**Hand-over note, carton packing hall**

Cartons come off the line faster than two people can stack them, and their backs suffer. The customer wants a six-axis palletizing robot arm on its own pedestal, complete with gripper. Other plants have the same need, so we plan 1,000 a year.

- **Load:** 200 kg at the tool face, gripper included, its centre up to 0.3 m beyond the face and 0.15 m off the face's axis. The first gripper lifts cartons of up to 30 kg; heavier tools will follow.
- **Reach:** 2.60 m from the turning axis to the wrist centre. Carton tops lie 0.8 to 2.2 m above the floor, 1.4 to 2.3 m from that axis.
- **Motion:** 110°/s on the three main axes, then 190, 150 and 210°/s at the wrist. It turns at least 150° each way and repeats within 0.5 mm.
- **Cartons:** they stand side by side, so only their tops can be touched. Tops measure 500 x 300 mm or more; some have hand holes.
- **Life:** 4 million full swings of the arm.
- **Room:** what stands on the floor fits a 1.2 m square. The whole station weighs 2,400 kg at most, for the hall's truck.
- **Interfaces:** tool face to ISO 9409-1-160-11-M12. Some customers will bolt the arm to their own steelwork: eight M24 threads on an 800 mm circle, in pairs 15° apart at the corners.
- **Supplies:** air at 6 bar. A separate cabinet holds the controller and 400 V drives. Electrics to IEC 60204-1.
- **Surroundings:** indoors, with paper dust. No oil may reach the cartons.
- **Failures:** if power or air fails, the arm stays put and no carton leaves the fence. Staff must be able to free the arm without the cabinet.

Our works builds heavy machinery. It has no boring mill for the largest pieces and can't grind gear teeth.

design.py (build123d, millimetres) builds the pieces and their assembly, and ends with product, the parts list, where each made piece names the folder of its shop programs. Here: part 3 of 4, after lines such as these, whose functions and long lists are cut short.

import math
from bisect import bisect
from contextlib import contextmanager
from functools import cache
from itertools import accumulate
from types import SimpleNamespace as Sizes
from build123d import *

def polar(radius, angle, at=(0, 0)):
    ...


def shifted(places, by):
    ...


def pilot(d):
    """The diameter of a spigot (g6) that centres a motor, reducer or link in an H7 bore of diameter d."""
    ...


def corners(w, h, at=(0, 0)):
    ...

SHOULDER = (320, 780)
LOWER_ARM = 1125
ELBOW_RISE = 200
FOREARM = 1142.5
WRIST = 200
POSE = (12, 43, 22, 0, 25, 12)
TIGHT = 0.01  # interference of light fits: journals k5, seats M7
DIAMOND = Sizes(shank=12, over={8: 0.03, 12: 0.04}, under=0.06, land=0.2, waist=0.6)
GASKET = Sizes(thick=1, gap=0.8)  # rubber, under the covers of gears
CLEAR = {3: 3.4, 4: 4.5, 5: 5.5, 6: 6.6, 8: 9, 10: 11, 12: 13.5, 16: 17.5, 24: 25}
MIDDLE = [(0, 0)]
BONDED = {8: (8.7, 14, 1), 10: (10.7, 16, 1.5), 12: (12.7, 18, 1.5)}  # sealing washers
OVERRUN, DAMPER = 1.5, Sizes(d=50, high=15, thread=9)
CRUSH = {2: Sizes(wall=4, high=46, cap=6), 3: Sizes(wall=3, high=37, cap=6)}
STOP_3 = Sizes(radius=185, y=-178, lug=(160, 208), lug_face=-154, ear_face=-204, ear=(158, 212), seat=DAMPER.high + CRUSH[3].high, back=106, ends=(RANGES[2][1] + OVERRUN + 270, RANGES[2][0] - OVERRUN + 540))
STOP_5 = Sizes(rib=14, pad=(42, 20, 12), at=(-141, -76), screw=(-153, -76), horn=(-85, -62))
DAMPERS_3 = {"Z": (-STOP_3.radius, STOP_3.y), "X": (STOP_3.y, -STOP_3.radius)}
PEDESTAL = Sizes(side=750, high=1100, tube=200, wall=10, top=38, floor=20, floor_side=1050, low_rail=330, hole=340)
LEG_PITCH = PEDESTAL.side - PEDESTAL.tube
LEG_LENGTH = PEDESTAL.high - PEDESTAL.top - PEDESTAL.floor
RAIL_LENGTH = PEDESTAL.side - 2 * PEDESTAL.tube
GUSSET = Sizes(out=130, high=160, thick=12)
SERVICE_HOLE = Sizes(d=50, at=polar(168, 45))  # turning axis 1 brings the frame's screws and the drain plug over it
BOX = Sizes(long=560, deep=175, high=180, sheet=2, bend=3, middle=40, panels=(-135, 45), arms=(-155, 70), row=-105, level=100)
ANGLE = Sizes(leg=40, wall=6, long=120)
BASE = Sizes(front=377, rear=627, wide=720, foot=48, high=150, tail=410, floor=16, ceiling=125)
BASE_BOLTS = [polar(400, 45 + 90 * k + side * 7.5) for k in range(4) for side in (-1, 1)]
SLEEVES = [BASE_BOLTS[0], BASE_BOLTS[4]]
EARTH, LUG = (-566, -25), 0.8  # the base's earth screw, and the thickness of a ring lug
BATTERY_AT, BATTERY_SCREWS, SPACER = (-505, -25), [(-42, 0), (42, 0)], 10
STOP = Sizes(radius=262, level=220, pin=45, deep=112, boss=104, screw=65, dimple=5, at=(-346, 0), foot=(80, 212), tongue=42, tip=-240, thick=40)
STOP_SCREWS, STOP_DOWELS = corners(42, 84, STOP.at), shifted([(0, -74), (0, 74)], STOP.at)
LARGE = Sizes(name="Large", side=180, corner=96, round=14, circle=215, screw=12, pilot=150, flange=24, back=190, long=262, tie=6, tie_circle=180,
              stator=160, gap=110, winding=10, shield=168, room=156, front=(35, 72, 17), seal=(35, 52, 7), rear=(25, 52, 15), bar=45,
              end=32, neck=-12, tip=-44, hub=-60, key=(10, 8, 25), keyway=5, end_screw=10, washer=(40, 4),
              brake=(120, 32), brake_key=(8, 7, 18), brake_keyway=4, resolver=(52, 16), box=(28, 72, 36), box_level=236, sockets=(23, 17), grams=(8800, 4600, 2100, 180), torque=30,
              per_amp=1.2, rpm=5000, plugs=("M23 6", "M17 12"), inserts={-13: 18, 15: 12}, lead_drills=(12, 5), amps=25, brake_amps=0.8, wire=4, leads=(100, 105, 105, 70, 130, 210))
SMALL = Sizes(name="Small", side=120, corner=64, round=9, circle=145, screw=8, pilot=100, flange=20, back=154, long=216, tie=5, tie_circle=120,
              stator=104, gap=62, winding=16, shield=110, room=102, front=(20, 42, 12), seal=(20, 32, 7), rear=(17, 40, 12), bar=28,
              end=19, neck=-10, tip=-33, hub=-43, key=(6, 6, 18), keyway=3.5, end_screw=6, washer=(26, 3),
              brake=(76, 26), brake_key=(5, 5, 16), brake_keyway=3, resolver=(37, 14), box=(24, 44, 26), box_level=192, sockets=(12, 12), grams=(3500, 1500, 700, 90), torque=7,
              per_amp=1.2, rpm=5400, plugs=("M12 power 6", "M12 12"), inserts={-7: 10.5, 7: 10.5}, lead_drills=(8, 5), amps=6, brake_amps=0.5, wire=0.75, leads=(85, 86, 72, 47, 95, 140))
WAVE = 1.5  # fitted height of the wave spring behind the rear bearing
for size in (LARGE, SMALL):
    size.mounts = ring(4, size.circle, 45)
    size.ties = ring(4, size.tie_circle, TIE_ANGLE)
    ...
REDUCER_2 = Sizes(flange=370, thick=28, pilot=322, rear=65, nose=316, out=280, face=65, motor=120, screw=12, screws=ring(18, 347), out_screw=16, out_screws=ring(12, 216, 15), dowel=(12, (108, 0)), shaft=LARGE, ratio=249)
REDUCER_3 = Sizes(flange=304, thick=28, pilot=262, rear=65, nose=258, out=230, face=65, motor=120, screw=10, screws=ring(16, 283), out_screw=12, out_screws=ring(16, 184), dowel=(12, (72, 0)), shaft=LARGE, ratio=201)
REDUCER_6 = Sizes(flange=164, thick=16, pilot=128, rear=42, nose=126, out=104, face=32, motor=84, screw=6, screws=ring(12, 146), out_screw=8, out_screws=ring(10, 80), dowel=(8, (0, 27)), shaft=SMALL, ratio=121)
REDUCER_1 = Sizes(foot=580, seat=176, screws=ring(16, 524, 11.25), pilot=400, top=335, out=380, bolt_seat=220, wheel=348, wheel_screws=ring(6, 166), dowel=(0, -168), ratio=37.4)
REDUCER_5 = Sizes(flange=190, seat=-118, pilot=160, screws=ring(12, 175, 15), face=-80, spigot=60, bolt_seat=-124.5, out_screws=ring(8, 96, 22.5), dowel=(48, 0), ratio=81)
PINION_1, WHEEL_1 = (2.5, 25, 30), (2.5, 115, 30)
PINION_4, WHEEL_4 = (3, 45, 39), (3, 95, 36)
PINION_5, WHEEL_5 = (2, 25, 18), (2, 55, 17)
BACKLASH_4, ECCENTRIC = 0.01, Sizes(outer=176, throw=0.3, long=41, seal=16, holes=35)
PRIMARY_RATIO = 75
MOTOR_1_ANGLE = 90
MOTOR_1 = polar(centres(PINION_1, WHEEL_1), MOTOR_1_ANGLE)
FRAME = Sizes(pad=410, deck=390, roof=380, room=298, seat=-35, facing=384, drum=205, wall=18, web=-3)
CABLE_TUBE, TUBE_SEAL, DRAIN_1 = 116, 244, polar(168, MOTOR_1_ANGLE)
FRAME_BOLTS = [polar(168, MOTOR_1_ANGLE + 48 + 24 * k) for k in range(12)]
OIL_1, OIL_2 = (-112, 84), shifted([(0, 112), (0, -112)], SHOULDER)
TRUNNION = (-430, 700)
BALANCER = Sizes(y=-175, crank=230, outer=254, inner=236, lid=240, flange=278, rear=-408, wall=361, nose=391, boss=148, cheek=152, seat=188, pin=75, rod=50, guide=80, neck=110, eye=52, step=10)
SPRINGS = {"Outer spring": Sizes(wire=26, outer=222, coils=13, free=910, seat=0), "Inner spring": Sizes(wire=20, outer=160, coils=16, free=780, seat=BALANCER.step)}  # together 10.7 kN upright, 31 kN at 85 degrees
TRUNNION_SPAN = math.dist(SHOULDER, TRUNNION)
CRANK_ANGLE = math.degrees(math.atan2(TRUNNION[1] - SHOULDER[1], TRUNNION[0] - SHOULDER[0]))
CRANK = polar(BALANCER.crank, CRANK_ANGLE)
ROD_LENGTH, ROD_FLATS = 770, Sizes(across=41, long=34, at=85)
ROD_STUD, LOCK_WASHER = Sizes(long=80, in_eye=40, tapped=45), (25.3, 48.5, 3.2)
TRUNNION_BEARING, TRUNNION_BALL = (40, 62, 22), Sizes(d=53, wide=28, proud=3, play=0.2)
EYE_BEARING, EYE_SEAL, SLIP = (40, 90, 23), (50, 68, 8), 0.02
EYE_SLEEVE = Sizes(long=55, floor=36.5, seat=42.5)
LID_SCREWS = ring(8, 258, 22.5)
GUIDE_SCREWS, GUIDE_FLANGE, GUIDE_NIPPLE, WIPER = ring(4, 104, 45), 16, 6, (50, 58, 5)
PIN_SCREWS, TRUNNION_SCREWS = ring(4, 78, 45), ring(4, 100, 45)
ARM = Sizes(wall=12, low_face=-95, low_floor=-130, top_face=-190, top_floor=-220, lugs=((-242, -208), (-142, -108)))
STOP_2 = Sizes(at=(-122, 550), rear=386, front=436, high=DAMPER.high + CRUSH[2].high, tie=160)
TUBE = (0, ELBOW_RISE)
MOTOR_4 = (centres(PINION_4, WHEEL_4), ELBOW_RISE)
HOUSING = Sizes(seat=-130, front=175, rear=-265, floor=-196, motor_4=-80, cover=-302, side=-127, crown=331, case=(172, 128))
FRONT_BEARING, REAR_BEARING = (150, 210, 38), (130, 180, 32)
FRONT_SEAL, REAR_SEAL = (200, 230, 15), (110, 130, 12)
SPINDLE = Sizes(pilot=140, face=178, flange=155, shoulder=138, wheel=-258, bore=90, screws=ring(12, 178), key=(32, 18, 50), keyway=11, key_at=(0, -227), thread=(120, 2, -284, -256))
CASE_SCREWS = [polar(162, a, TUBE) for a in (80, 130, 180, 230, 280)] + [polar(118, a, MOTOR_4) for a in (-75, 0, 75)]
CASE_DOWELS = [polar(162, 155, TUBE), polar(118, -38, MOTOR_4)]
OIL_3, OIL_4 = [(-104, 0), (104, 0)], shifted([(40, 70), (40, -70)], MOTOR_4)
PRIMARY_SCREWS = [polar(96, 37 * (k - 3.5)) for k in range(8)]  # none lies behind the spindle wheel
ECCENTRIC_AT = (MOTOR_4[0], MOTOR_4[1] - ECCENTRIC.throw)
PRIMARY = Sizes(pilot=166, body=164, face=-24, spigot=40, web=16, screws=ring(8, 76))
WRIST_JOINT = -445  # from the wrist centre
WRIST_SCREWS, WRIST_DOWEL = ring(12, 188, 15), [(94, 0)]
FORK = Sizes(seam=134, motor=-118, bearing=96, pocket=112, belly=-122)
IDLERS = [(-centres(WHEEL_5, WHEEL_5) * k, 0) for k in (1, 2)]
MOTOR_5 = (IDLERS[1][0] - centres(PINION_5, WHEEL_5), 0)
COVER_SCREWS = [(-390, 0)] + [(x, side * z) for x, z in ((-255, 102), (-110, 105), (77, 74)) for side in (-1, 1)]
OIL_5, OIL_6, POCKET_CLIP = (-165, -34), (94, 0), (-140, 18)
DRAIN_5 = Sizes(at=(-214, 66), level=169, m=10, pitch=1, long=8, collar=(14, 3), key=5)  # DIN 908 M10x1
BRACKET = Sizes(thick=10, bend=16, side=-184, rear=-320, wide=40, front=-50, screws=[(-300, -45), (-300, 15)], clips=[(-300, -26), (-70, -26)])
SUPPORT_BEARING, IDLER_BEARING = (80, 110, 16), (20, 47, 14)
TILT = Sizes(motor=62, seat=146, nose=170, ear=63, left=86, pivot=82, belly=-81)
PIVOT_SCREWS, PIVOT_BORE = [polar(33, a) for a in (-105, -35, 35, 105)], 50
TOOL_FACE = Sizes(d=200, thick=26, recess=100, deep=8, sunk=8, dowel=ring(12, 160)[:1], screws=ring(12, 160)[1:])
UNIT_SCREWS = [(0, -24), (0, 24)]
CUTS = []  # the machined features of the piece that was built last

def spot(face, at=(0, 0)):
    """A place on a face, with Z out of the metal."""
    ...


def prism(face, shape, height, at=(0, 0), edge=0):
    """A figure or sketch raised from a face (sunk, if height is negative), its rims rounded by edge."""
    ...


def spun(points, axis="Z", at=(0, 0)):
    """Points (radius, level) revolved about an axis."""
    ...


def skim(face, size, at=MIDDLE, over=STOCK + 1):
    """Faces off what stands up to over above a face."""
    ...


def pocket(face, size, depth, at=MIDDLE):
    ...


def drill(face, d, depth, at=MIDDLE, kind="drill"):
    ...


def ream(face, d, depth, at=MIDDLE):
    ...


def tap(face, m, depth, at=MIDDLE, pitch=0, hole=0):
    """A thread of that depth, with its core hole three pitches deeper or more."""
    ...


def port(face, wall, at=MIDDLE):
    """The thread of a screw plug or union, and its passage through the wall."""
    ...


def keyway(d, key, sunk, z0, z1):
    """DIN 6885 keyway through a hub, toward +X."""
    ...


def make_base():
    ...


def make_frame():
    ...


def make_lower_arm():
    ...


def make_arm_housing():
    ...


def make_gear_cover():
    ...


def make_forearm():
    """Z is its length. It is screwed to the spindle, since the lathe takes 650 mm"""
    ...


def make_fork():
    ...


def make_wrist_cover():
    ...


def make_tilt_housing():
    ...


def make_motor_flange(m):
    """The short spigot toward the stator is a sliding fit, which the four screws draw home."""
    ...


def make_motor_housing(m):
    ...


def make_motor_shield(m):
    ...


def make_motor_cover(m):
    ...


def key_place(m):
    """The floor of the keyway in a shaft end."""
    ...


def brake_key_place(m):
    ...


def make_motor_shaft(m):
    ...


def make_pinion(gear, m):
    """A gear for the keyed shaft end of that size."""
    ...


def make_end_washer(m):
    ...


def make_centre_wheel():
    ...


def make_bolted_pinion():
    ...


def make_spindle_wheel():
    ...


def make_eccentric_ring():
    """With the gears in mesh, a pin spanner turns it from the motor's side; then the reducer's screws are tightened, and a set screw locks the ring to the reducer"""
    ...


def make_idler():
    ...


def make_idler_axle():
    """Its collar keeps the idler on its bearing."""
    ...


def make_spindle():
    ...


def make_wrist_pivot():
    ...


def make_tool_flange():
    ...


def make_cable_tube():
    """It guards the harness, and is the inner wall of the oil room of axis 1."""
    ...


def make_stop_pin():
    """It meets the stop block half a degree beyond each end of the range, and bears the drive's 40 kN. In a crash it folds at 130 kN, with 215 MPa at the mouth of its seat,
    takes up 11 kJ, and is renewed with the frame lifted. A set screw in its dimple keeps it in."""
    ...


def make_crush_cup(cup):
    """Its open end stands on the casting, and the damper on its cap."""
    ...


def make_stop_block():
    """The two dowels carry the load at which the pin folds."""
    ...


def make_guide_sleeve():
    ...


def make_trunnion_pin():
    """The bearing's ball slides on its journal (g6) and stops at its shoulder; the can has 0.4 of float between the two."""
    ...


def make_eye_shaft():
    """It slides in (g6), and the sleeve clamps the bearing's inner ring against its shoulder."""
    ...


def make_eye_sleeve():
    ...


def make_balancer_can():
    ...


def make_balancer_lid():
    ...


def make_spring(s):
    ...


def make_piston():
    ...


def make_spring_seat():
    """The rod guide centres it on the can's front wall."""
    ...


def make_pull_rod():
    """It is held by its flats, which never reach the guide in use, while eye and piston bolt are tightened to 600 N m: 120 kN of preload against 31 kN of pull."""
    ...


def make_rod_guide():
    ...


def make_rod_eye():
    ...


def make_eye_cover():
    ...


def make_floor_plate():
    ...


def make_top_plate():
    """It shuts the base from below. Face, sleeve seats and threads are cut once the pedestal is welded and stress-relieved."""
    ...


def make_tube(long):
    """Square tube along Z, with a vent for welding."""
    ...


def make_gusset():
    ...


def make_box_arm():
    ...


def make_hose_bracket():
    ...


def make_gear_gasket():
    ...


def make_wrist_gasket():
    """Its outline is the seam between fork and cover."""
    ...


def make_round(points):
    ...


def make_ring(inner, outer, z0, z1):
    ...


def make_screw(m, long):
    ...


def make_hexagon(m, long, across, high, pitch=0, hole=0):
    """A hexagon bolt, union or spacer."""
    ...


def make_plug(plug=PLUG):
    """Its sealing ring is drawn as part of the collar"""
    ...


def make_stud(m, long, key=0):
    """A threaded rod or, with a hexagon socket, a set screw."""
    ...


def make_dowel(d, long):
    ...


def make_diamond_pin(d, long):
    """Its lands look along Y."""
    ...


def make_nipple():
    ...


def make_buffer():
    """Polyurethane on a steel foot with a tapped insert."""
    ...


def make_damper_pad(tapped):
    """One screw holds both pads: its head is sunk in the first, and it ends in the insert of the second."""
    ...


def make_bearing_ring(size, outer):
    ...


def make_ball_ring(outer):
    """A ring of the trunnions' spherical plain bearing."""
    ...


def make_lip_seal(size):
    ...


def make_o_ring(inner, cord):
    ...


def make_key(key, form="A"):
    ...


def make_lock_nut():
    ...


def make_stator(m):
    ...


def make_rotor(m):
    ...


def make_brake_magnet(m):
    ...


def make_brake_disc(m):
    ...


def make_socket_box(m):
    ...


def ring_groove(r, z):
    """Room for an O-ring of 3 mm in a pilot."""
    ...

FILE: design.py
def make_reducer_case(u):
    inner, r = u.out / 2 + 0.1, pilot(u.pilot) / 2
    with BuildPart() as part:
        add(spun([(inner, -u.rear), (r - 7, -u.rear), (r - 7, -25), (r - 1, -25), (r, -24), *ring_groove(r, -12), (r, 0),
                  (u.flange / 2, 0), (u.flange / 2, u.thick), (u.nose / 2, u.thick), (u.nose / 2, u.face - 10), (inner, u.face - 10),
                  (inner, u.thick + 0.1), (inner + 4, u.thick + 0.1), (inner + 4, -8.1), (inner, -8.1)]))
        drill(("+Z", u.thick), CLEAR[u.screw], u.thick, u.screws)
    return part.part


def make_reducer_carrier(u):
    r, stem = pilot(u.out) / 2, u.shaft.end / 2 - 1.5
    with BuildPart() as part:
        add(spun([(stem, 2 - u.rear), (r, 2 - u.rear), (r, -8), (r + 4, -8), (r + 4, u.thick), (r, u.thick), (r, u.face - 1), (r - 1, u.face), (0, u.face), (0, u.face - 11), (stem, u.face - 11)]))
        tap(("+Z", u.face), u.out_screw, 2 * u.out_screw, u.out_screws)
        ream(("+Z", u.face), u.dowel[0], 13, [u.dowel[1]])
    return part.part


def make_input_gear(m, long):
    """The reducer's own input gear, keyed for the motor's shaft."""
    r = m.end / 2 - TIGHT
    with BuildPart() as part:
        add(spun([(0, -long), (r - 2, -long), (r - 2, m.tip - 7), (r + 7, m.tip - 7), (r + 7, m.neck), (r + 0.5, m.neck), (r, m.neck - 0.5), (r, m.tip - 1), (0, m.tip - 1)]))
        keyway(m.end, m.key, m.keyway, m.tip - 1, m.neck)
    return part.part


def make_reducer_1_case():
    u, z = REDUCER_1, BASE.high
    r = pilot(u.pilot) / 2
    with BuildPart() as part:
        add(spun([(190.1, z - 6), (r - 1, z - 6), (r, z - 5), (r, z), (u.foot / 2, z), (u.foot / 2, u.seat + 4, 6), (236, 206), (222, 222, 12), (222, 262), (230, 266), (230, 292), (222, 296), (222, 316),
                  (190.1, 316), (190.1, 290.1), (196.1, 290.1), (196.1, 229.9), (190.1, 229.9)]))
        skim(("+Z", u.seat), 32, u.screws, over=40)
        drill(("+Z", u.seat), CLEAR[16], u.seat - z, u.screws)
    return part.part


def make_reducer_1_carrier():
    u = REDUCER_1
    r, tube = pilot(u.out) / 2, CABLE_TUBE / 2 + 0.2
    with BuildPart() as part:
        add(spun([(tube, 200), (190, 200), (190, 230), (196, 230), (196, 290), (190, 290), (190, 319), (230, 319), (230, u.top), (r, u.top), (r, u.top + 4), (r - 1, u.top + 5), (150, u.top + 5), (150, u.top),
                  (75.1, u.top), (75.1, 300.1), (80.1, 300.1), (80.1, 259.9), (tube + 1, 259.9), (tube, 258),
                  (tube, TUBE_SEAL + 2), (tube + 2.1, TUBE_SEAL + 2), (tube + 2.1, TUBE_SEAL - 2), (tube, TUBE_SEAL - 2)]))
        port(("-Z", 200), 20, [DRAIN_1])
        pocket(("-Z", 200), 28, u.bolt_seat - 200, FRAME_BOLTS)
        drill(("-Z", u.bolt_seat), CLEAR[16], 121, FRAME_BOLTS)
        ream(("+Z", u.top + 5), 12, 13, [u.dowel])
    return part.part


def make_reducer_1_input():
    z = REDUCER_1.wheel
    with BuildPart() as part:
        add(spun([(62, 260), (80, 260), (80, 300), (75, 300), (75, z - 12), (95, z - 12), (95, z), (69.98, z), (69.98, z + 6), (62, z + 6)]))
        tap(("+Z", z), 8, 12, REDUCER_1.wheel_screws)
    return part.part


def make_reducer_5_case():
    u = REDUCER_5
    r = pilot(u.pilot) / 2
    with BuildPart() as part:
        add(spun([(62.1, -28), (79, -28), (r, -27), *ring_groove(r, -8), (r, 0), (u.flange / 2, 0), (u.flange / 2, 16), (76, 16), (76, 22), (62.1, 22), (62.1, 10.1), (66.1, 10.1), (66.1, -16.1), (62.1, -16.1)]))
        drill(("+Z", 16), CLEAR[8], 16, u.screws)
    return part.part


def make_reducer_5_carrier():
    u = REDUCER_5
    face, seat = u.seat - u.face, u.seat - u.bolt_seat
    with BuildPart() as part:
        add(spun([(0, face - 5), (29, face - 5), (pilot(REDUCER_5.spigot) / 2, face - 4), (pilot(REDUCER_5.spigot) / 2, face), (62, face), (62, -16), (66, -16), (66, 10), (62, 10), (62, 22), (21, 22), (21, 8),
                  (12.6, 8), (12.6, 0.1), (16.1, 0.1), (16.1, -24.1), (0, -24.1)]))
        pocket(("+Z", 22), 18, 22 - seat, u.out_screws)
        drill(("+Z", seat), CLEAR[10], seat - face, u.out_screws)
        ream(("-Z", face), 8, 13, [u.dowel])
    return part.part


def make_keyed_stub(m, journal):
    """A reducer's shaft with a keyed end like a motor's."""
    with BuildPart() as part:
        add(spun([(0, m.tip), (m.end / 2 - 0.5, m.tip), (m.end / 2, m.tip + 0.5), (m.end / 2, m.neck), (journal / 2, m.neck), (journal / 2, 0), (journal / 2 + 3.5, 0), (journal / 2 + 3.5, 24), (0, 24)]))
        add(spot(*key_place(m)) * make_key(m.key))
        tap(("-Z", m.tip), m.end_screw, 2.5 * m.end_screw)
    return part.part


def make_primary_case():
    long, r = HOUSING.motor_4 - HOUSING.floor, pilot(PRIMARY.pilot) / 2
    with BuildPart() as part:
        add(spun([(52.1, -14), (104, -14), (104, 0), (r, 0), *ring_groove(r, 8), (r, 28), (PRIMARY.body / 2, 30), (PRIMARY.body / 2, long), (SMALL.pilot / 2, long), (SMALL.pilot / 2, long - 6), (18, long - 6), (18, 70),
                  (8, 70), (8, 20.1), (56.1, 20.1), (56.1, -4.1), (52.1, -4.1)]))
        drill(("-Z", -14), CLEAR[8], 14, PRIMARY_SCREWS)
        tap(("+Z", long), 8, 18, SMALL.mounts)
    return part.part


def make_primary_output():
    face, r = PRIMARY.face, PRIMARY.spigot / 2 - 0.01
    with BuildPart() as part:
        add(spun([(0, face - 8), (r - 1, face - 8), (r, face - 7), (r, face), (52, face), (52, -4), (56, -4), (56, 20), (0, 20)]))
        tap(("-Z", face), 10, 18, PRIMARY.screws)
    return part.part


def make_panel_socket(flange, holes, m, front, back):
    with BuildPart() as part:
        add([prism(("+Z", 0), flange, 4), prism(("+Z", 4), front, 20), prism(("+Z", 0), back, -14)])
        drill(("+Z", 4), CLEAR[m], 4, corners(*holes))
    return part.part


def make_battery():
    with BuildPart() as part:
        add([prism(("+Z", 0), (96, 36, 4), 4), prism(("+Z", 4), (64, 34, 4), 18)])
        drill(("+Z", 4), CLEAR[4], 4, BATTERY_SCREWS)
    return part.part


def make_box_unit(long, high, slices):
    """A pneumatic or electric unit of several slices on one foot."""
    with BuildPart() as part:
        add(prism(("+Z", 0), (long, 120, 4), 30))
        with BuildSketch(Plane.XY.offset(30)):
            with GridLocations(long / slices, 0, slices, 1):
                RectangleRounded(long / slices - 4, 116, 8)
        extrude(amount=high - 30)
        tap(("-Z", 0), 5, 12, UNIT_SCREWS)
    return part.part


def make_gripper_unit():
    """Ejector or vacuum switch, over its port."""
    with BuildPart() as part:
        add(prism(("+Z", 0), (48, 64, 6), 40))
        drill(("+Z", 40), CLEAR[5], 40, UNIT_SCREWS)
        drill(("-Z", 0), 9, 24)
    return part.part


def clip_eye(d):
    """Where a bundle of diameter d lies in its clip."""
    return (0, d / 2 + 12, d / 2 + 2.5)

def make_clip(d):
    with BuildPart() as part:
        with BuildSketch(Plane.YZ):
            with Locations((-10, 0)):
                Rectangle(clip_eye(d)[1] + 10, 2, align=Align.MIN)
            with Locations(clip_eye(d)[1:]):
                Circle(d / 2 + 2)
                Circle(d / 2, mode=Mode.SUBTRACT)
        extrude(amount=10, both=True)
        drill(("+Z", 2), 8.4, 2)
    return part.part


# ---------------------------------------------------------------- the links in their pose
ON_BASE = Pos(0, 0, PEDESTAL.high) * Rot(0, 0, 180)
ON_FRAME = ON_BASE * Rot(0, 0, POSE[0])
ON_ARM = ON_FRAME * Pos(SHOULDER[0], 0, SHOULDER[1]) * Rot(0, POSE[1], 0)
ON_HOUSING = ON_ARM * Pos(0, 0, LOWER_ARM) * Rot(0, POSE[2], 0)
ON_FORK = ON_HOUSING * Pos(FOREARM, 0, ELBOW_RISE) * Rot(POSE[3], 0, 0)
ON_TILT = ON_FORK * Rot(0, POSE[4], 0)
ON_FLANGE = ON_TILT * Rot(POSE[5], 0, 0)
ON_TOOL = ON_FLANGE * spot(("+X", WRIST)) * Rot(0, 0, 90)
ON_SPINDLE = ON_FORK * spot(("+X", -FOREARM))
ON_BOX = Pos(BOX.middle, -PEDESTAL.side / 2, PEDESTAL.high)
EYE_AT = polar(BALANCER.crank, CRANK_ANGLE - POSE[1], SHOULDER)
EYE_SPAN = math.dist(EYE_AT, TRUNNION)
PISTON_AT = EYE_SPAN - BALANCER.neck - LOCK_WASHER[2] - ROD_LENGTH
SPRING_LENGTH = BALANCER.wall - PISTON_AT + BALANCER.step
ON_CAN = ON_FRAME * Pos(TRUNNION[0], BALANCER.y, TRUNNION[1]) * Rot(0, -math.degrees(math.atan2(EYE_AT[1] - TRUNNION[1], EYE_AT[0] - TRUNNION[0])), 0)
ON_MOTOR = {1: ON_FRAME * spot(("+Z", FRAME.pad), MOTOR_1) * Rot(0, 0, 180),
            2: ON_FRAME * spot(("+Y", FRAME.seat + REDUCER_2.motor), SHOULDER) * Rot(0, 0, 90),
            3: ON_HOUSING * spot(("+Y", HOUSING.seat + REDUCER_3.motor)) * Rot(0, 0, 180),
            4: ON_HOUSING * spot(("+X", HOUSING.motor_4), MOTOR_4) * Rot(0, 0, 90),
            5: ON_FORK * spot(("+Y", FORK.motor), MOTOR_5) * Rot(0, 0, -90),
            6: ON_TILT * spot(("-X", TILT.motor))}
MOTORS = {1: (LARGE, "frame"), 2: (LARGE, "frame"), 3: (LARGE, "arm housing"), 4: (SMALL, "arm housing"), 5: (SMALL, "forearm"), 6: (SMALL, "tilt housing")}
FLIP = Rot(180, 0, 0)
ON_SOCKETS = {**ON_MOTOR, 5: ON_MOTOR[5] * Pos(0, 0, 2 * SMALL.box_level) * FLIP}  # those of motor 5 look at the wrist's left cover
UP, DOWN, FRONT, REAR, LEFT, RIGHT = (0, 0, 1), (0, 0, -1), (1, 0, 0), (-1, 0, 0), (0, 1, 0), (0, -1, 0)
ORANGE, RED, PINK, GREY = "#d2591c paint", "#cc2c1e paint", "#c23a4c paint", "#d8dad8 paint"
BUFFER = {"finish": "black rubber", "material": "rubber PU"}
IRON, CAST_ALLOY, ALLOY, STEEL, GEAR_STEEL, TOUGH = "ductile iron", "aluminium A356", "aluminium 6061-T6", "mild steel S235", "case-hardening steel 16MnCr5", "alloy steel 42CrMo4"


def point(frame, p=(0, 0, 0)):
    return [round(v, 4) for v in (frame * Pos(*p)).position]


def way(frame, v=UP):
    return [round(c, 6) for c in ((frame * Pos(*v)).position - frame.position).normalized()]


# ---------------------------------------------------------------- parts list, places and order of assembly
PIECES, SHAPES, PLACES, BODIES, JOINS, JOINTS, COUPLES, ORDER = {}, {}, {}, {"base": []}, [], [], [], []
BENCH = [ORDER]


def made(name, material, finish, make, *sizes):
    if name not in PIECES:
        PIECES[name] = {"folder": name.lower().replace(" ", "_"), "material": material, "finish": finish}
        SHAPES[name] = make(*sizes)
    return name


def bought(name, sold_as, make, *sizes, **facts):
    if name not in PIECES:
        CUTS.clear()
        SHAPES[name] = make(*sizes)
        threads = [{"male": c.kind == "male", "d": c.m, "pitch": c.pitch, "from": point(spot(c.face, p)), "to": point(spot(c.face, p), (0, 0, -c.thread))}
                   for c in CUTS if c.kind in ("tap", "male") and facts for p in c.at]
        PIECES[name] = {"bought": sold_as, **({"threads": threads} if threads else {}), **facts}
    return name


def place(name, link, at):
    PLACES.setdefault(name, []).append(at)
    copy = f"{name}-{len(PLACES[name])}"
    BODIES.setdefault(link, []).append(copy)
    return copy


def step(copies, direction, travel):
    BENCH[-1].append({"put": copies, "from": direction, "travel": travel} if BENCH[-1] else {"put": copies})


def put(name, link, at, side=UP, travel=60, **joins):
    """Places one copy, which comes from that side of its own frame; press=other and the like join it."""
    copy = place(name, link, at)
    step([copy], way(at, side), travel)
    for how, others in joins.items():
        JOINS.extend([copy, other, how] for other in ([others] if isinstance(others, str) else others))
    return copy


@contextmanager
def group(name, direction, travel):
    """What is put inside is built on the bench, and then fitted as one."""
    BENCH.append([])
    yield
    ORDER.append({"group": name, "steps": BENCH.pop()})
    step(["@" + name], direction, travel)


def screws(m, long, link, frame, face, at=MIDDLE, travel=0):
    """Class 12.9, set with thread locker, which also seals those that end in oil; the locker isn't listed"""
    name = bought(f"Screw M{m}x{long}", f"ISO4762 M{m}x{long}", make_screw, m, long)
    step([place(name, link, frame * spot(face, p)) for p in at], way(frame * spot(face)), travel or long + 5)


def set_screw(m, long, link, frame, face, at):
    """Its tip bears on that face."""
    put(bought(f"Set screw M{m}x{long}", f"ISO4026 M{m}x{long}", make_stud, m, long, m / 2), link, frame * spot(face, at) * Pos(0, 0, long), UP, long + 15)


def earth_screw(link, at, m=6, long=8):
    """It clamps one ring lug to bare metal and holds nothing else; its serrated washer isn't drawn"""
    return put(bought("Earth screw" + f" M{m}x{long}" * ((m, long) != (6, 8)), f"ISO4762 M{m}x{long}", make_screw, m, long), link, at * Pos(0, 0, LUG), UP, 220 if link in ("base", "lower arm") else 80)


def crush_cup(axis, link, at):
    return put(made(f"Crush cup {axis}", STEEL, "blackened steel", make_crush_cup, CRUSH[axis]), link, at, UP, 70)


def damper(axis, link, at):
    put(bought("Damper", "polyurethane buffer 50x15 with insert M10, 92 Shore A", make_buffer, **BUFFER, grams=70), link, at * Pos(0, 0, CRUSH[axis].high), UP, 20)


def sealed_screws(m, long, link, frame, face, at):
    """Screws whose heads lie in oil or vacuum, each on a bonded washer."""
    inner, outer, thick = BONDED[m]
    name = bought("Sealing washer" + f" M{m}" * (m > 8), f"bonded washer M{m}, {inner}x{outer}x{thick}, high-tensile", make_ring, inner, outer, 0, thick, finish="zinc steel")
    step([place(name, link, frame * spot(face, p)) for p in at], way(frame * spot(face)), 40)
    screws(m, long, link, frame, (face[0], face[1] + thick * int(face[0][0] + "1")), at)


def dowels(d, long, link, frame, face, at, seat, sunk=DIAMOND.shank):
    """They are pressed into the face of seat. The pilot in its middle, or the first of two pins, locates; a diamond pin clocks, with its lands square to the line between them."""
    *first, last = at
    for p in first:
        put(bought(f"Dowel {d}x{long}", f"ISO2338 {d}x{long}", make_dowel, d, long), link, frame * spot(face, p) * Pos(0, 0, -sunk), press=seat)
    toward = (spot(face, last).inverse() * spot(face, *first)).position
    name = bought(f"Diamond pin {d}x{long}", f"diamond locating pin {d}x{long}, hardened, shank u6", make_diamond_pin, d, long, finish="steel")
    put(name, link, frame * spot(face, last) * Pos(0, 0, -sunk) * Rot(0, 0, math.degrees(math.atan2(toward.Y, toward.X))), press=seat)


def grease_nipple(link, at):
    put(bought("Grease nipple", "grease nipple DIN 71412 A M8x1", make_nipple, finish="zinc steel", grams=4), link, at, UP, 20)


def bearing(name, sold_as, size, at, shaft, seat, side=UP, travel=60, grams=None):
    """Shaft and seat are (link, copy that the ring is pressed on or in, or None if it is clamped).
    Balls and rollers aren't drawn, and both rings go in one step, though a tapered bearing's cup goes before its cone"""
    rings = []
    for outer, (link, other) in enumerate((shaft, seat)):
        facts = {"grams": round(grams * (0.35, 0.65)[outer]), "finish": "steel"} if grams else {}
        rings.append(place(bought(f"{name} {('inner', 'outer')[outer]} ring", sold_as, make_bearing_ring, size, outer, **facts), link, at))
        if other:
            JOINS.append([rings[-1], other, "press"])
    step(rings, way(at, side), travel)


def lip_seal(size, link, at, seat, side=DOWN):
    """Drawn as fitted; free, its rim is 0.3 over the bore and its lip 1 under the shaft"""
    text = "x".join(map(str, size))
    put(bought(f"Lip seal {text}", f"rotary shaft seal DIN 3760 AS {text} FKM", make_lip_seal, size, finish="black rubber", material="rubber FKM"), link, at, side, 70, press=seat)


def o_ring(inner, link, at, side, cord=3, travel=80):
    put(bought(f"O-ring {inner}x{cord}", f"ORING {inner}x{cord}", make_o_ring, inner, cord), link, at, side, travel)


def parallel_key(key, link, at, shaft, form="A"):
    """It is tight in its keyway (P9), though drawn at the nominal width"""
    text = "x".join(map(str, key))
    put(bought(f"Key {text}", f"parallel key DIN 6885 {form} {text}", make_key, key, form, finish="steel"), link, at, UP, key[1], press=shaft)


def oil_plugs(link, frame, face, at):
    name = bought("Oil plug", "screw plug DIN 908 M16x1.5 with sealing ring", make_plug, finish=ORANGE, grams=30)
    step([place(name, link, frame * spot(face, p)) for p in at], way(frame * spot(face)), 40)


def hinge(name, on, moves, frame, axis=UP, **more):
    JOINTS.append({"name": name, "type": "hinge", "on": on, "moves": moves, "at": point(frame), "axis": way(frame, axis), **more})


def couple(follows, drive, ratio, a, b, **more):
    COUPLES.append({"follows": follows, "drive": drive, "ratio": ratio, "between": [a, b], **more})


def coming(name):
    """The name that the next copy of a piece will have."""
    return f"{name}-{len(PLACES.get(name, ())) + 1}"


def fit_gear(name, gear, m, link, at):
    """A gear on a keyed shaft end, with its washer and screw."""
    copy = put(made(name, GEAR_STEEL, "steel", make_pinion, gear, m), link, at, DOWN)
    washer = made(f"{m.name} end washer", STEEL, "zinc steel", make_end_washer, m)
    put(washer, link, at * spot(("-Z", m.tip - 1)))
    screws(m.end_screw, {6: 16, 10: 25}[m.end_screw], link, at, ("-Z", m.tip - 1 - m.washer[1]))
    return copy


def build_motor(axis, spin, input_gear):
    """A servo motor with brake and resolver; spin turns its rotor so that the key meets the keyway.
    Flange sealant shuts the joints of flange, housing and cover; it isn't drawn"""
    (m, link), at, rotor = MOTORS[axis], ON_MOTOR[axis], f"rotor {axis}"
    turning, n = at * Rot(0, 0, spin), m.name
    shaft = coming(f"{n} motor shaft")
    housing = put(made(f"{n} motor housing", "aluminium 6063-T6", ORANGE, make_motor_housing, m), link, at)
    kit = f"frameless servo motor, {m.stator} mm, {m.torque} N m at {m.amps} A, {m.per_amp} N m/A, 400 V, to {m.rpm} rpm, with thermistor in reinforced insulation"
    put(bought(f"{n} stator", kit, make_stator, m, finish="copper", grams=m.grams[0]), link, at, DOWN, 200, glue=housing)
    flange = put(made(f"{n} motor flange", ALLOY, ORANGE, make_motor_flange, m), link, at, DOWN)
    screws(m.tie, {6: 30, 5: 25}[m.tie], link, at, ("-Z", 8), m.ties)
    front = ("Bearing 6207", "deep-groove ball bearing 6207-2Z") if m is LARGE else ("Bearing 6004", "BEARING 6004")
    bearing(*front, m.front, at * Pos(0, 0, m.flange + 3 - m.front[2]), (rotor, shaft), (link, flange), UP, 200, 290 * (m is LARGE))
    put(made(f"{n} motor shaft", "steel C45", "steel", make_motor_shaft, m), rotor, turning, UP, 260)
    magnets = bought(f"{n} rotor", kit, make_rotor, m, finish="blackened steel", grams=m.grams[1])
    put(magnets, rotor, turning, UP, 240, glue=shaft)
    rear = "6205" if m is LARGE else "6203"
    bearing(f"Bearing {rear}", f"BEARING {rear}", m.rear, at * Pos(0, 0, m.shield_from), (rotor, shaft), (link, coming(f"{n} motor shield")), UP, 90)
    # That outer ring is just tight when cold, and slides once the shield is warm; the wave spring behind it is drawn as a flat ring of its fitted height
    wave = bought(f"{n} preload washer", f"wave washer for bearing {rear}, 3 mm free", make_ring, m.rear[1] - 8, m.rear[1] - 0.5, 0, WAVE, finish="blackened steel", grams=3)
    put(wave, link, at * Pos(0, 0, m.shield_from + m.rear[2]), UP, 90)
    put(made(f"{n} motor shield", ALLOY, "aluminium", make_motor_shield, m), link, at, UP, 90, glue=housing)
    lip_seal(m.seal, link, at * spot(("-Z", m.seal[2] - 4)), flange, UP)
    parallel_key(m.key, rotor, turning * spot(*key_place(m)), shaft)
    if input_gear:  # pressed on while the shaft's bare rear end stands on an anvil, so that no force passes the bearings
        put(input_gear, rotor, turning, DOWN, press=shaft)
    parallel_key(m.brake_key, rotor, turning * spot(*brake_key_place(m)), shaft)
    sold = f"spring-applied holding brake 24 V, {m.brake[0]} mm, {2 * m.torque} N m"
    magnet = place(bought(f"{n} brake magnet", sold, make_brake_magnet, m, finish="zinc steel", grams=m.grams[2] * 0.85), link, at)
    disc = place(bought(f"{n} brake disc", sold, make_brake_disc, m, finish="blackened steel", grams=m.grams[2] * 0.15), rotor, turning)
    step([magnet, disc], way(at), 70)
    screws(4, {32: 40, 26: 35}[m.brake[1]], link, at, ("+Z", m.brake_to), m.brake_screws)
    sold, z0, z1 = f"brushless resolver, {m.resolver[0]} mm, 7 V, one speed", m.brake_to + 1, m.brake_to + m.resolver[1]
    coils = place(bought(f"{n} resolver stator", sold, make_ring, 22.6, m.resolver[0] + 0.02, z0, z1, finish="copper", grams=m.grams[3] - 30), link, at)
    core = place(bought(f"{n} resolver rotor", sold, make_ring, 11.96, 22, z0, z1, finish="steel", grams=30), rotor, turning)
    step([coils, core], way(at), 30)
    JOINS.extend([[disc, shaft, "press"], [core, shaft, "press"], [coils, magnet, "press"]])
    with group(f"motor cover {axis}", way(at), 80):  # its four tie screws carry the earth on to the housing, and the flange's to the link, all on bare faces
        put(made(f"{n} motor cover", CAST_ALLOY, ORANGE, make_motor_cover, m), link, at)
        for name, (x, y) in zip(("case", "core"), m.earths):
            boss = at * spot(("-Z", m.earth_level), (x, y))
            LUGS[name, axis] = lug(earth_screw(link, boss, 4), boss, way(at, (-y, x, 0)), 4)
    screws(m.tie, {6: 70, 5: 60}[m.tie], link, at, ("+Z", m.long - 18), m.ties)
    sold = f"motor socket pair with crimp inserts, M{m.sockets[0]} power 630 V 5+PE and M{m.sockets[1]} signal, metal shells, IP67"
    put(bought(f"{n} socket box", sold, make_socket_box, m, finish="black paint", grams=8 * m.sockets[0]), link, ON_SOCKETS[axis], FRONT, 20)
    screws(4, {28: 35, 24: 30}[m.box[0]], link, at, ("+X", m.box_face + m.box[0]), m.box_screws)
    hinge(rotor, link, rotor, at * Pos(0, 0, m.flange))
    return turning


def fit_motor(axis, spin, pinion=None, input_gear=None):
    """A reducer's input gear is delivered apart from it, and goes into mesh with the motor."""
    (m, link), at = MOTORS[axis], ON_MOTOR[axis]
    o_ring(m.pilot - 5, link, at * Pos(0, 0, -5), UP, 2.5, 280)
    with group(f"motor {axis}", way(at), 280):
        turning = build_motor(axis, spin, input_gear)
        if pinion:
            fit_gear(f"Pinion {axis}", *pinion, f"rotor {axis}", turning)
    screws(m.screw, {12: 40, 8: 35}[m.screw], link, at, ("+Z", m.flange), m.mounts, (m.long - 10) * (axis == 1))
    return turning


def fit_reducer(axis, u, fixed, moving, at, turned_to, kilograms):
    """A cycloidal reducer in line with its motor; its two main bearings carry the joint."""
    sold, name = f"cycloidal reducer with main bearings, {u.flange} mm, {u.ratio}:1", f"Reducer {axis}"
    with group(name.lower(), way(at), 150):
        case = place(bought(f"{name} case", sold, make_reducer_case, u, finish=ORANGE, grams=kilograms * 330), fixed, at)
        carrier = place(bought(f"{name} carrier", sold, make_reducer_carrier, u, finish="steel", grams=kilograms * 655), moving, turned_to)
        step([case, carrier], way(at), 150)
        o_ring(u.pilot - 5, fixed, at * Pos(0, 0, -12), DOWN)
        dowels(u.dowel[0], 24, moving, turned_to, ("+Z", u.face), [u.dowel[1]], carrier)
    screws(u.screw, {12: 50, 10: 45, 6: 30}[u.screw], fixed, at, ("+Z", u.thick), u.screws)
    gear = bought(f"{name} input gear", sold, make_input_gear, u.shaft, u.motor + u.face - 12, finish="steel", grams=1000 if u.shaft is LARGE else 170)
    couple(f"rotor {axis}", f"axis {axis}", u.ratio * (1 if axis < 6 else -1), coming(gear), carrier, unit=True)
    fit_motor(axis, 0, input_gear=gear)


def build_pedestal():
    """MAG fillet welds; painted as one, but for the machined top and the box's seats on its arms, which stay bare and carry the earth."""
    floor = put(made("Floor plate", STEEL, RED, make_floor_plate), "base", Location())
    sides = [Rot(0, 0, 90 * k) for k in range(4)]
    legs = [put(made("Leg", STEEL, RED, make_tube, LEG_LENGTH), "base", side * Pos(LEG_PITCH / 2, LEG_PITCH / 2, PEDESTAL.floor), weld=floor) for side in sides]
    for level in (PEDESTAL.low_rail, PEDESTAL.high - PEDESTAL.top - PEDESTAL.tube / 2):
        rails = [put(made("Rail", STEEL, RED, make_tube, RAIL_LENGTH), "base", side * spot(("+Y", -RAIL_LENGTH / 2), (LEG_PITCH / 2, level)), FRONT, 250, weld=[legs[k], legs[k - 1]])
                 for k, side in enumerate(sides)]
    for side, leg in zip(sides, legs):
        for at in (Pos(PEDESTAL.side / 2, LEG_PITCH / 2, PEDESTAL.floor), Pos(LEG_PITCH / 2, PEDESTAL.side / 2, PEDESTAL.floor) * Rot(0, 0, 90)):
            put(made("Gusset", STEEL, RED, make_gusset), "base", side * at * spot(("-Y", GUSSET.thick / 2)), FRONT, weld=[leg, floor])
    top = put(made("Top plate", STEEL, RED, make_top_plate), "base", ON_BASE, weld=legs + rails)
    for x in BOX.arms:
        put(made("Box arm", STEEL, RED, make_box_arm), "base", ON_BOX * spot(("-Y", 0), (x + ANGLE.leg / 2, 0)) * Rot(0, 0, 180), weld=top)


def build_base():
    """Flange sealant shuts the joints of the reducer with base and frame; it isn't drawn"""
    u, on = REDUCER_1, ON_FRAME
    for p in SLEEVES:
        put(made("Guide sleeve", "steel C45", "blackened steel", make_guide_sleeve), "base", ON_BASE * Pos(*p))
    bung = [(0, -3), (30, -3), (30, 0), (25.8, 0), (25.8, 12), (24, 16), (0, 16)]
    put(bought("Blanking plug", "rubber plug for a 50 mm hole", make_round, bung, finish="black rubber", material="rubber NBR"), "base", ON_BASE * Pos(*SERVICE_HOLE.at, -PEDESTAL.top), DOWN, press="Top plate-1")
    with group("turntable", way(on), 100):
        put(made("Base", IRON, ORANGE, make_base), "base", ON_BASE)
        sold, wheel_at = f"hollow cycloidal reducer with foot and main bearings, {u.foot} mm, {u.ratio}:1", on * Rot(0, 0, MOTOR_1_ANGLE)
        parts = [place(bought("Reducer 1 case", sold, make_reducer_1_case, finish=ORANGE, grams=56000), "base", ON_BASE),
                 place(bought("Reducer 1 carrier", sold, make_reducer_1_carrier, finish=ORANGE, grams=50000), "frame", on),
                 place(bought("Reducer 1 centre gear", sold, make_reducer_1_input, finish="steel", grams=4000), "centre gear", wheel_at)]
        step(parts, way(on), 120)
        screws(16, 50, "base", ON_BASE, ("+Z", u.seat), u.screws)
        block = put(made("Stop block", "steel C45", ORANGE, make_stop_block), "base", ON_BASE * Pos(0, 0, STOP.level), UP, 40)
        screws(16, 70, "base", ON_BASE, ("+Z", STOP.level + STOP.thick), STOP_SCREWS)
        dowel = bought("Dowel 20x60", "hardened dowel pin ISO 8734 20x60", make_dowel, 20, 60, finish="steel")
        for p in STOP_DOWELS:  # both carry load, so their holes are reamed through block and base together, with the screws tight
            put(dowel, "base", ON_BASE * Pos(*p, STOP.level - 30), UP, 80, press=["Base-1", block])
        wheel = put(made("Centre wheel", GEAR_STEEL, "steel", make_centre_wheel), "centre gear", wheel_at * Pos(0, 0, u.wheel))
        screws(8, 22, "centre gear", wheel_at, ("+Z", u.wheel + 12), u.wheel_screws)
        o_ring(CABLE_TUBE - 1, "frame", on * Pos(0, 0, TUBE_SEAL), DOWN)
        oil_plugs("frame", on, ("-Z", 200), [DRAIN_1])
        dowels(12, 24, "frame", on, ("+Z", u.top + 5), [u.dowel], parts[1])
        with group("frame", way(on), 200):
            frame = put(made("Frame", IRON, ORANGE, make_frame), "frame", on)
            fit_grommet("axis 1", put(made("Cable tube", ALLOY, "aluminium", make_cable_tube), "frame", on, DOWN, 90, glue=frame))
            put(made("Stop pin", TOUGH, ORANGE, make_stop_pin), "frame", on * Pos(STOP.radius, 0, u.top), DOWN, 130)
            set_screw(10, 30, "frame", on, ("+X", STOP.radius + STOP.pin / 2 - STOP.dimple), (0, u.top + STOP.screw))
        screws(16, 140, "frame", on, ("-Z", u.bolt_seat), FRAME_BOLTS)
    washer, bolt = bought("Washer M24", "ISO7089 M24", make_ring, 25, 44, 0, 4), bought("Bolt M24x100", "ISO4017 M24x100", make_hexagon, 24, 100, 36, 15)
    for p in BASE_BOLTS:  # from the side, under the frame's saddle, and then down
        for name, level in ((washer, BASE.foot), (bolt, BASE.foot + 4)):
            ORDER.append({"put": [place(name, "base", ON_BASE * Pos(*p, level))], "path": [[0, 0, 110], [400 * c for c in way(ON_BASE, (*p, 0))]]})
    oil_plugs("frame", on, ("+Z", FRAME.pad), [OIL_1])
    fit_motor(1, MOTOR_1_ANGLE - 180, (PINION_1, LARGE))
    hinge("centre gear", "frame", "centre gear", on * Pos(0, 0, 300))
    couple("centre gear", "axis 1", -u.ratio, parts[2], parts[1], unit=True)
    couple("rotor 1", "centre gear", -WHEEL_1[1] / PINION_1[1], "Pinion 1-1", wheel)


def build_lower_arm():
    oil_plugs("frame", ON_FRAME, ("+Y", FRAME.seat + REDUCER_2.motor), OIL_2)
    fit_reducer(2, REDUCER_2, "frame", "lower arm", ON_FRAME * spot(("-Y", FRAME.seat), SHOULDER), ON_ARM * spot(("-Y", FRAME.seat)), 70)
    rear, front = (ON_FRAME * spot(face, STOP_2.at) for face in (("-X", STOP_2.rear), ("+X", STOP_2.front)))
    with group("rear damper", way(rear), 110):  # the rod that ties both dampers slides through the rib when a cup folds
        crush_cup(2, "frame", rear)
        damper(2, "frame", rear)
        put(bought("Damper rod", f"ROD M10x{STOP_2.tie}", make_stud, 10, STOP_2.tie), "frame", rear * Pos(0, 0, CRUSH[2].high + DAMPER.thread), DOWN, 70)
    crush_cup(2, "frame", front)
    damper(2, "frame", front)
    put(made("Lower arm", IRON, ORANGE, make_lower_arm), "lower arm", ON_ARM, RIGHT, 300)
    screws(16, 55, "lower arm", ON_ARM, ("-Y", ARM.low_floor), REDUCER_2.out_screws)


def build_balancer():
    """It is closed in a press, and hung in with the lower arm upright and a jack screw in its lid; here it goes in at its working length"""
    b, on = BALANCER, ON_CAN
    piston_at, eye_at = on * spot(("+X", PISTON_AT)), on * spot(("+Y", 0), (EYE_SPAN, 0))
    with group("balancer", way(on, REAR), 800):
        can = put(made("Balancer can", IRON, ORANGE, make_balancer_can), "can", on)
        guide = put(made("Rod guide", "phosphor bronze", "bronze", make_rod_guide), "can", on * spot(("+X", b.nose)), UP, 130)
        screws(8, 30, "can", on, ("+X", b.nose + GUIDE_FLANGE), GUIDE_SCREWS)
        grease_nipple("can", on * spot(("+Z", 62), (b.nose + GUIDE_NIPPLE, 0)))
        wiper = bought("Rod wiper", "metal-cased rod wiper 50x58x5 NBR", make_ring, *WIPER[:2], 0, WIPER[2], finish="black rubber", material="rubber NBR")
        put(wiper, "can", on * spot(("+X", b.nose + GUIDE_FLANGE - WIPER[2])), press=guide)
        put(made("Spring seat", "steel C45", "blackened steel", make_spring_seat), "can", on * spot(("-X", b.wall)), UP, 800)
        for name, s in SPRINGS.items():
            put(made(name, "spring steel", "blackened steel", make_spring, s), "can", on * spot(("-X", b.wall - s.seat)), UP, 600)
        washer = bought("Lock washer", "wedge-lock washer pair M24, 25.3x48.5x3.2", make_ring, *LOCK_WASHER[:2], 0, LOCK_WASHER[2], finish="zinc steel", grams=33)
        with group("pull rod", way(piston_at), 500):
            put(made("Pull rod", "hardened shaft steel", "steel", make_pull_rod), "rod", piston_at)
            stud = bought("Stud M24x80", "stud bolt DIN 976 M24x80, class 10.9, rolled thread", make_stud, 24, ROD_STUD.long, finish="blackened steel", grams=240)
            put(stud, "rod", piston_at * Pos(0, 0, ROD_LENGTH + LOCK_WASHER[2] + ROD_STUD.in_eye))
            put(washer, "rod", piston_at * Pos(0, 0, ROD_LENGTH))
            eye = put(made("Rod eye", IRON, ORANGE, make_rod_eye), "rod", eye_at, FRONT)
        put(made("Piston", "steel C45", "blackened steel", make_piston), "rod", piston_at, DOWN, 200)
        put(washer, "rod", piston_at * spot(("-Z", -24)), UP, 200)
        bolt = bought("Bolt M24x65", "hexagon bolt ISO 4017 M24x65, class 10.9", make_hexagon, 24, 65, 36, 15, finish="blackened steel", grams=320)
        put(bolt, "rod", piston_at * spot(("-Z", -24 - LOCK_WASHER[2])), UP, 200)
        put(made("Balancer lid", STEEL, ORANGE, make_balancer_lid), "can", on * spot(("-X", b.rear)))
        screws(10, 25, "can", on, ("-X", b.rear - 10), LID_SCREWS)
        put(bought("Breather", "breather plug M16x1.5, sintered", make_plug, finish="brass", grams=25), "can", on * spot(("-X", b.rear - 10)))
        bearing("Bearing 21308", "spherical roller bearing 21308", EYE_BEARING, eye_at * Pos(0, 0, -11.5), ("lower arm", None), ("rod", eye), grams=750)
        o_ring(85, "rod", eye_at * Pos(0, 0, 13.5), UP)
        cover = put(made("Eye cover", "steel C45", "blackened steel", make_eye_cover), "rod", eye_at, press=eye)
        for face, seat in ((("-Z", 25), cover), (("+Z", -25), eye)):
            lip_seal(EYE_SEAL, "rod", eye_at * spot(face), seat)
        sold = "spherical plain bearing GE 40, 40x62x28, steel on PTFE fabric, sealed"
        for look, side in (("+Y", 1), ("-Y", -1)):
            at = on * spot((look, side * (b.boss - TRUNNION_BEARING[2])))
            rings = [place(bought("Bearing GE40 inner ring", sold, make_ball_ring, False, finish="steel", grams=150), "frame", at),
                     place(bought("Bearing GE40 outer ring", sold, make_ball_ring, True, finish="steel", grams=170), "can", at)]
            step(rings, way(at), 60)
            JOINS.append([rings[1], can, "press"])
    for look, side in (("+Y", 1), ("-Y", -1)):
        at = ON_FRAME * spot((look, b.y + side * b.seat), TRUNNION)
        put(made("Trunnion pin", TOUGH, "blackened steel", make_trunnion_pin), "frame", at, UP, 150)
        screws(8, 25, "frame", at, ("+Z", 10), TRUNNION_SCREWS)
    at, sleeve_at = ON_ARM * spot(("-Y", ARM.lugs[0][0]), CRANK), ON_ARM * spot(("+Y", b.y + EYE_BEARING[2] / 2), CRANK)
    put(made("Eye shaft", TOUGH, "blackened steel", make_eye_shaft), "lower arm", at, UP, 150)
    screws(8, 25, "lower arm", at, ("+Z", 10), PIN_SCREWS)
    grease_nipple("lower arm", at * Pos(0, 0, 10))
    put(made("Eye sleeve", TOUGH, "blackened steel", make_eye_sleeve), "lower arm", sleeve_at)
    screws(12, 25, "lower arm", sleeve_at, ("+Z", EYE_SLEEVE.seat))
    hinge("balancer swing", "frame", "can", on, LEFT, range=[-15, 23])
    drawn = EYE_SPAN - (TRUNNION_SPAN - b.crank)
    JOINTS.append({"name": "balancer stroke", "type": "slide", "on": "can", "moves": "rod", "at": point(on, (b.nose, 0, 0)), "axis": way(on, FRONT), "range": [-drawn - 1, 248 - drawn]})

def build_upper_arm():
    on, h, elbow = ON_HOUSING, HOUSING, (0, LOWER_ARM)
    with group("arm housing", way(on, LEFT), 100):
        housing = put(made("Arm housing", IRON, ORANGE, make_arm_housing), "arm housing", on)
        oil_plugs("arm housing", on, ("+Y", h.seat + REDUCER_3.motor), OIL_3)
        for axis, p in DAMPERS_3.items():
            for fit in (crush_cup, damper):
                fit(3, "arm housing", on * spot(("+" + axis, -STOP_3.seat), p))
            screws(10, 100, "arm housing", on, ("-" + axis, -STOP_3.back), [p])
        fit_reducer(3, REDUCER_3, "arm housing", "lower arm", on * spot(("-Y", h.seat)), ON_ARM * spot(("-Y", h.seat), elbow), 44)
    screws(12, 45, "lower arm", ON_ARM, ("-Y", ARM.top_floor), shifted(REDUCER_3.out_screws, elbow))
    shaft = ("forearm", "Spindle-1")
    bearing("Bearing 32930", "tapered roller bearing 32930", FRONT_BEARING, on * spot(("+X", SPINDLE.shoulder - FRONT_BEARING[2]), TUBE), shaft, ("arm housing", housing), UP, 90, 3900)
    lip_seal(FRONT_SEAL, "arm housing", on * spot(("-X", h.front), TUBE), housing)
    with group("forearm", way(on, FRONT), 520):
        forearm = put(made("Forearm", IRON, ORANGE, make_forearm), "forearm", ON_SPINDLE)
        put(made("Spindle", "steel C45", "steel", make_spindle), "forearm", ON_SPINDLE, DOWN)
        sealed_screws(12, 45, "forearm", ON_SPINDLE, ("-Z", SPINDLE.flange), SPINDLE.screws)
    bearing("Bearing 32926", "tapered roller bearing 32926", REAR_BEARING, on * spot(("+X", h.floor), TUBE), shaft, ("arm housing", housing), DOWN, 160, 2400)
    parallel_key(SPINDLE.key, "forearm", ON_SPINDLE * spot(("+X", REAR_BEARING[0] / 2 - SPINDLE.keyway), SPINDLE.key_at), "Spindle-1", "B")
    ring_at = on * spot(("+X", h.floor), ECCENTRIC_AT)
    with group("eccentric ring", way(on, REAR), 120):
        put(made("Eccentric ring", "steel C45", "blackened steel", make_eccentric_ring), "arm housing", ring_at)
        o_ring(ECCENTRIC.outer - 3, "arm housing", ring_at * Pos(0, 0, ECCENTRIC.seal), DOWN, 2)
    sold, pinion_at = f"cycloidal primary reducer, 166 mm, {PRIMARY_RATIO}:1, 500 N m", on * spot(("+X", h.floor), MOTOR_4)
    parts = [place(bought("Reducer 4 case", sold, make_primary_case, finish=ORANGE, grams=8750), "arm housing", pinion_at),
             place(bought("Reducer 4 output", sold, make_primary_output, finish="steel", grams=3000), "pinion 4", pinion_at)]
    gear = bought("Reducer 4 input gear", sold, make_input_gear, SMALL, h.motor_4 - h.floor - 21, finish="steel", grams=300)
    with group("reducer 4", way(on, REAR), 240):
        step(parts, way(on, REAR), 240)
        o_ring(PRIMARY.pilot - 5, "arm housing", pinion_at * Pos(0, 0, 8), UP, travel=130)
    wheel = put(made("Spindle wheel", TOUGH, "steel", make_spindle_wheel), "forearm", ON_SPINDLE, DOWN, 130, press="Spindle-1")
    thread = [{"male": False, "d": 120, "pitch": 2, "from": [0, 0, 0], "to": [0, 0, -26]}]
    put(bought("Preload nut", "lock nut KMFE 24 with locking screw, M120x2", make_lock_nut, finish="blackened steel", grams=1080, threads=thread), "forearm", ON_SPINDLE * Pos(0, 0, SPINDLE.wheel), DOWN)
    pinion = put(made("Pinion 4", TOUGH, "steel", make_bolted_pinion), "pinion 4", pinion_at, DOWN)
    screws(10, 30, "pinion 4", pinion_at, ("-Z", PRIMARY.face - PRIMARY.web), PRIMARY.screws)
    # The play is set at this point, with the bearings preloaded and both gears on
    screws(8, 25, "arm housing", on, ("-X", h.floor - 14), shifted(PRIMARY_SCREWS, MOTOR_4), 90)
    set_screw(5, 6, "arm housing", ring_at, ("+X", PRIMARY.body / 2), (0, ECCENTRIC.holes))
    dowels(8, 24, "arm housing", on, ("-X", h.rear), CASE_DOWELS, housing, 13)
    put(made("Gear gasket", "rubber NBR", "black rubber", make_gear_gasket), "arm housing", on * spot(("+X", h.rear - GASKET.thick)), DOWN)
    cover = put(made("Gear cover", CAST_ALLOY, ORANGE, make_gear_cover), "arm housing", on, REAR)
    screws(8, 35, "arm housing", on, ("-X", h.cover + 17), CASE_SCREWS)
    lip_seal(REAR_SEAL, "arm housing", on * spot(("+X", h.cover), TUBE), cover)
    oil_plugs("arm housing", on, ("-X", h.cover), OIL_4)
    fit_motor(4, 0, input_gear=gear)
    hinge("pinion 4", "arm housing", "pinion 4", pinion_at)
    couple("pinion 4", "axis 4", -WHEEL_4[1] / PINION_4[1], pinion, wheel)
    couple("rotor 4", "pinion 4", PRIMARY_RATIO, f"{gear}-1", parts[1], unit=True)
    dowels(8, 24, "forearm", ON_FORK, ("+X", WRIST_JOINT), WRIST_DOWEL, forearm, 13)


def fit_wrist_cover(at):
    put(made("Wrist gasket", "rubber NBR", "black rubber", make_wrist_gasket), "forearm", at * spot(("+Y", FORK.seam)))
    put(made("Wrist cover", CAST_ALLOY, ORANGE, make_wrist_cover), "forearm", at, LEFT)
    screws(6, 16, "forearm", at, ("+Y", FORK.seam + 6), COVER_SCREWS)
    oil_plugs("forearm", at, ("+Y", 176), [OIL_5])
    put(bought("Drain plug", "screw plug DIN 908 M10x1 with sealing ring", make_plug, DRAIN_5, finish="blackened steel", grams=8), "forearm", at * spot(("+Y", DRAIN_5.level), DRAIN_5.at), UP, 20)


def build_wrist():
    on, u = ON_FORK, REDUCER_5
    fork = put(made("Wrist fork", CAST_ALLOY, ORANGE, make_fork), "forearm", on)
    fit_grommet("axis 4", fork)
    for name, look, side in (("Upper", "+Z", 1), ("Lower", "-Z", -1)):
        sold = "polyurethane pad 42x20x12 on a steel foot, 92 Shore A, " + ("counterbored" if side > 0 else "with insert M6")
        put(bought(f"{name} damper 5", sold, make_damper_pad, side < 0, **BUFFER, grams=28), "forearm", on * spot((look, side * STOP_5.rib), STOP_5.at), UP, 130)
    screws(6, 40, "forearm", on, ("+Z", STOP_5.rib + 3), [STOP_5.screw])
    rotor_at = fit_motor(5, 90)
    with group("tilt housing", way(on, FRONT), 320):
        put(made("Tilt housing", IRON, ORANGE, make_tilt_housing), "tilt housing", ON_TILT)
        oil_plugs("tilt housing", ON_TILT, ("-Z", TILT.belly), [OIL_6])
        fit_reducer(6, REDUCER_6, "tilt housing", "flange", ON_TILT * spot(("+X", TILT.seat)), ON_TOOL * Pos(0, 0, TILT.seat - WRIST), 7)
        put(made("Tool flange", TOUGH, "blackened steel", make_tool_flange), "flange", ON_TOOL)
        screws(8, 20, "flange", ON_TOOL, ("+Z", -TOOL_FACE.deep - TOOL_FACE.sunk), REDUCER_6.out_screws)
    sold, wheel_at = f"flat cycloidal reducer with main bearings, {u.flange} mm, {u.ratio}:1", on * spot(("+Y", FORK.motor))
    parts = [place(bought("Reducer 5 case", sold, make_reducer_5_case, finish=ORANGE, grams=4500), "forearm", on * spot(("-Y", u.seat))),
             place(bought("Reducer 5 carrier", sold, make_reducer_5_carrier, finish="steel", grams=5200), "tilt housing", ON_TILT * spot(("-Y", u.seat))),
             place(bought("Reducer 5 input shaft", sold, make_keyed_stub, SMALL, 25, finish="steel", grams=300), "wheel 5", wheel_at)]
    with group("reducer 5", way(on, RIGHT), 90):
        step(parts, way(on, RIGHT), 90)
        o_ring(u.pilot - 5, "forearm", on * spot(("-Y", u.seat + 8)), DOWN)
        dowels(8, 24, "tilt housing", ON_TILT, ("+Y", u.face), [u.dowel], parts[1])
    bearing("Bearing 61916", "deep-groove ball bearing 61916-2RS", SUPPORT_BEARING, on * spot(("+Y", FORK.bearing)), ("tilt housing", "Wrist pivot-1"), ("forearm", fork), grams=400)
    pivot = put(made("Wrist pivot", "steel C45", "blackened steel", make_wrist_pivot), "tilt housing", ON_TILT * spot(("+Y", TILT.pivot)))
    screws(6, 35, "tilt housing", ON_TILT, ("+Y", FORK.pocket - 4), PIVOT_SCREWS)
    # The reducer is tightened once the support bearing has found the line
    screws(8, 30, "forearm", on, ("-Y", -FORK.seam), u.screws)
    sealed_screws(10, 60, "tilt housing", ON_TILT, ("-Y", u.bolt_seat), u.out_screws)
    r = PIVOT_BORE / 2
    liner = [(r - 2.5, -34, 1), (r, -34), (r, 0), (r + 2, 0), (r + 2, 3, 1), (r - 2.5, 3, 3)]
    put(bought("Pivot bush", f"push-in cable bush for a {PIVOT_BORE} mm hole, 34 long", make_round, liner, finish="black rubber", material="TPU"), "tilt housing", ON_TILT * spot(("+Y", FORK.pocket + 4)), press=pivot)
    last = ("wheel 5", fit_gear("Wheel 5", WHEEL_5, SMALL, "wheel 5", wheel_at))
    hinge("wheel 5", "forearm", "wheel 5", wheel_at)
    couple("wheel 5", "axis 5", u.ratio, parts[2], parts[1], unit=True)
    for k, p in enumerate(IDLERS):
        at, link = on * spot(("-Y", -FORK.seam), p), f"idler {k + 1}"
        axle = put(made("Idler axle", "steel C45", "steel", make_idler_axle), "forearm", at)
        idler = put(made("Idler", GEAR_STEEL, "steel", make_idler), link, at)
        bearing("Bearing 6204", "BEARING 6204", IDLER_BEARING, at * Pos(0, 0, 13), ("forearm", axle), (link, idler))
        put("Small end washer", "forearm", at * Pos(0, 0, 27))
        screws(6, 45, "forearm", at, ("+Z", 30))
        hinge(link, "forearm", link, at * Pos(0, 0, 20), DOWN)
        couple(link, last[0], -1, idler, last[1])
        last = (link, idler)
    couple("rotor 5", last[0], -WHEEL_5[1] / PINION_5[1], fit_gear("Pinion 5", PINION_5, SMALL, "rotor 5", rotor_at), last[1])
    fit_wrist_cover(on * FLIP)
    put(made("Hose bracket", STEEL, "black paint", make_hose_bracket), "forearm", on, DOWN, 160)
    screws(8, 25, "forearm", on, ("-Z", FORK.belly - BRACKET.thick), BRACKET.screws)


def fit_wrist():
    """The wrist is built and wired on the bench. It hangs before the forearm while the harness is led into it, and comes off again once the plugs under its left cover are pulled."""
    with group("wrist", way(ON_FORK, FRONT), 60):
        build_wrist()
        fit_clips("forearm")
    for p in WRIST_SCREWS:
        screw = place("Screw M12x45", "forearm", ON_FORK * spot(("-X", WRIST_JOINT - 25), p))
        ORDER.append({"put": [screw], "path": [[far * c for c in way(ON_FORK, side)] for far, side in ((55, REAR), (120, (0, *p)))]})
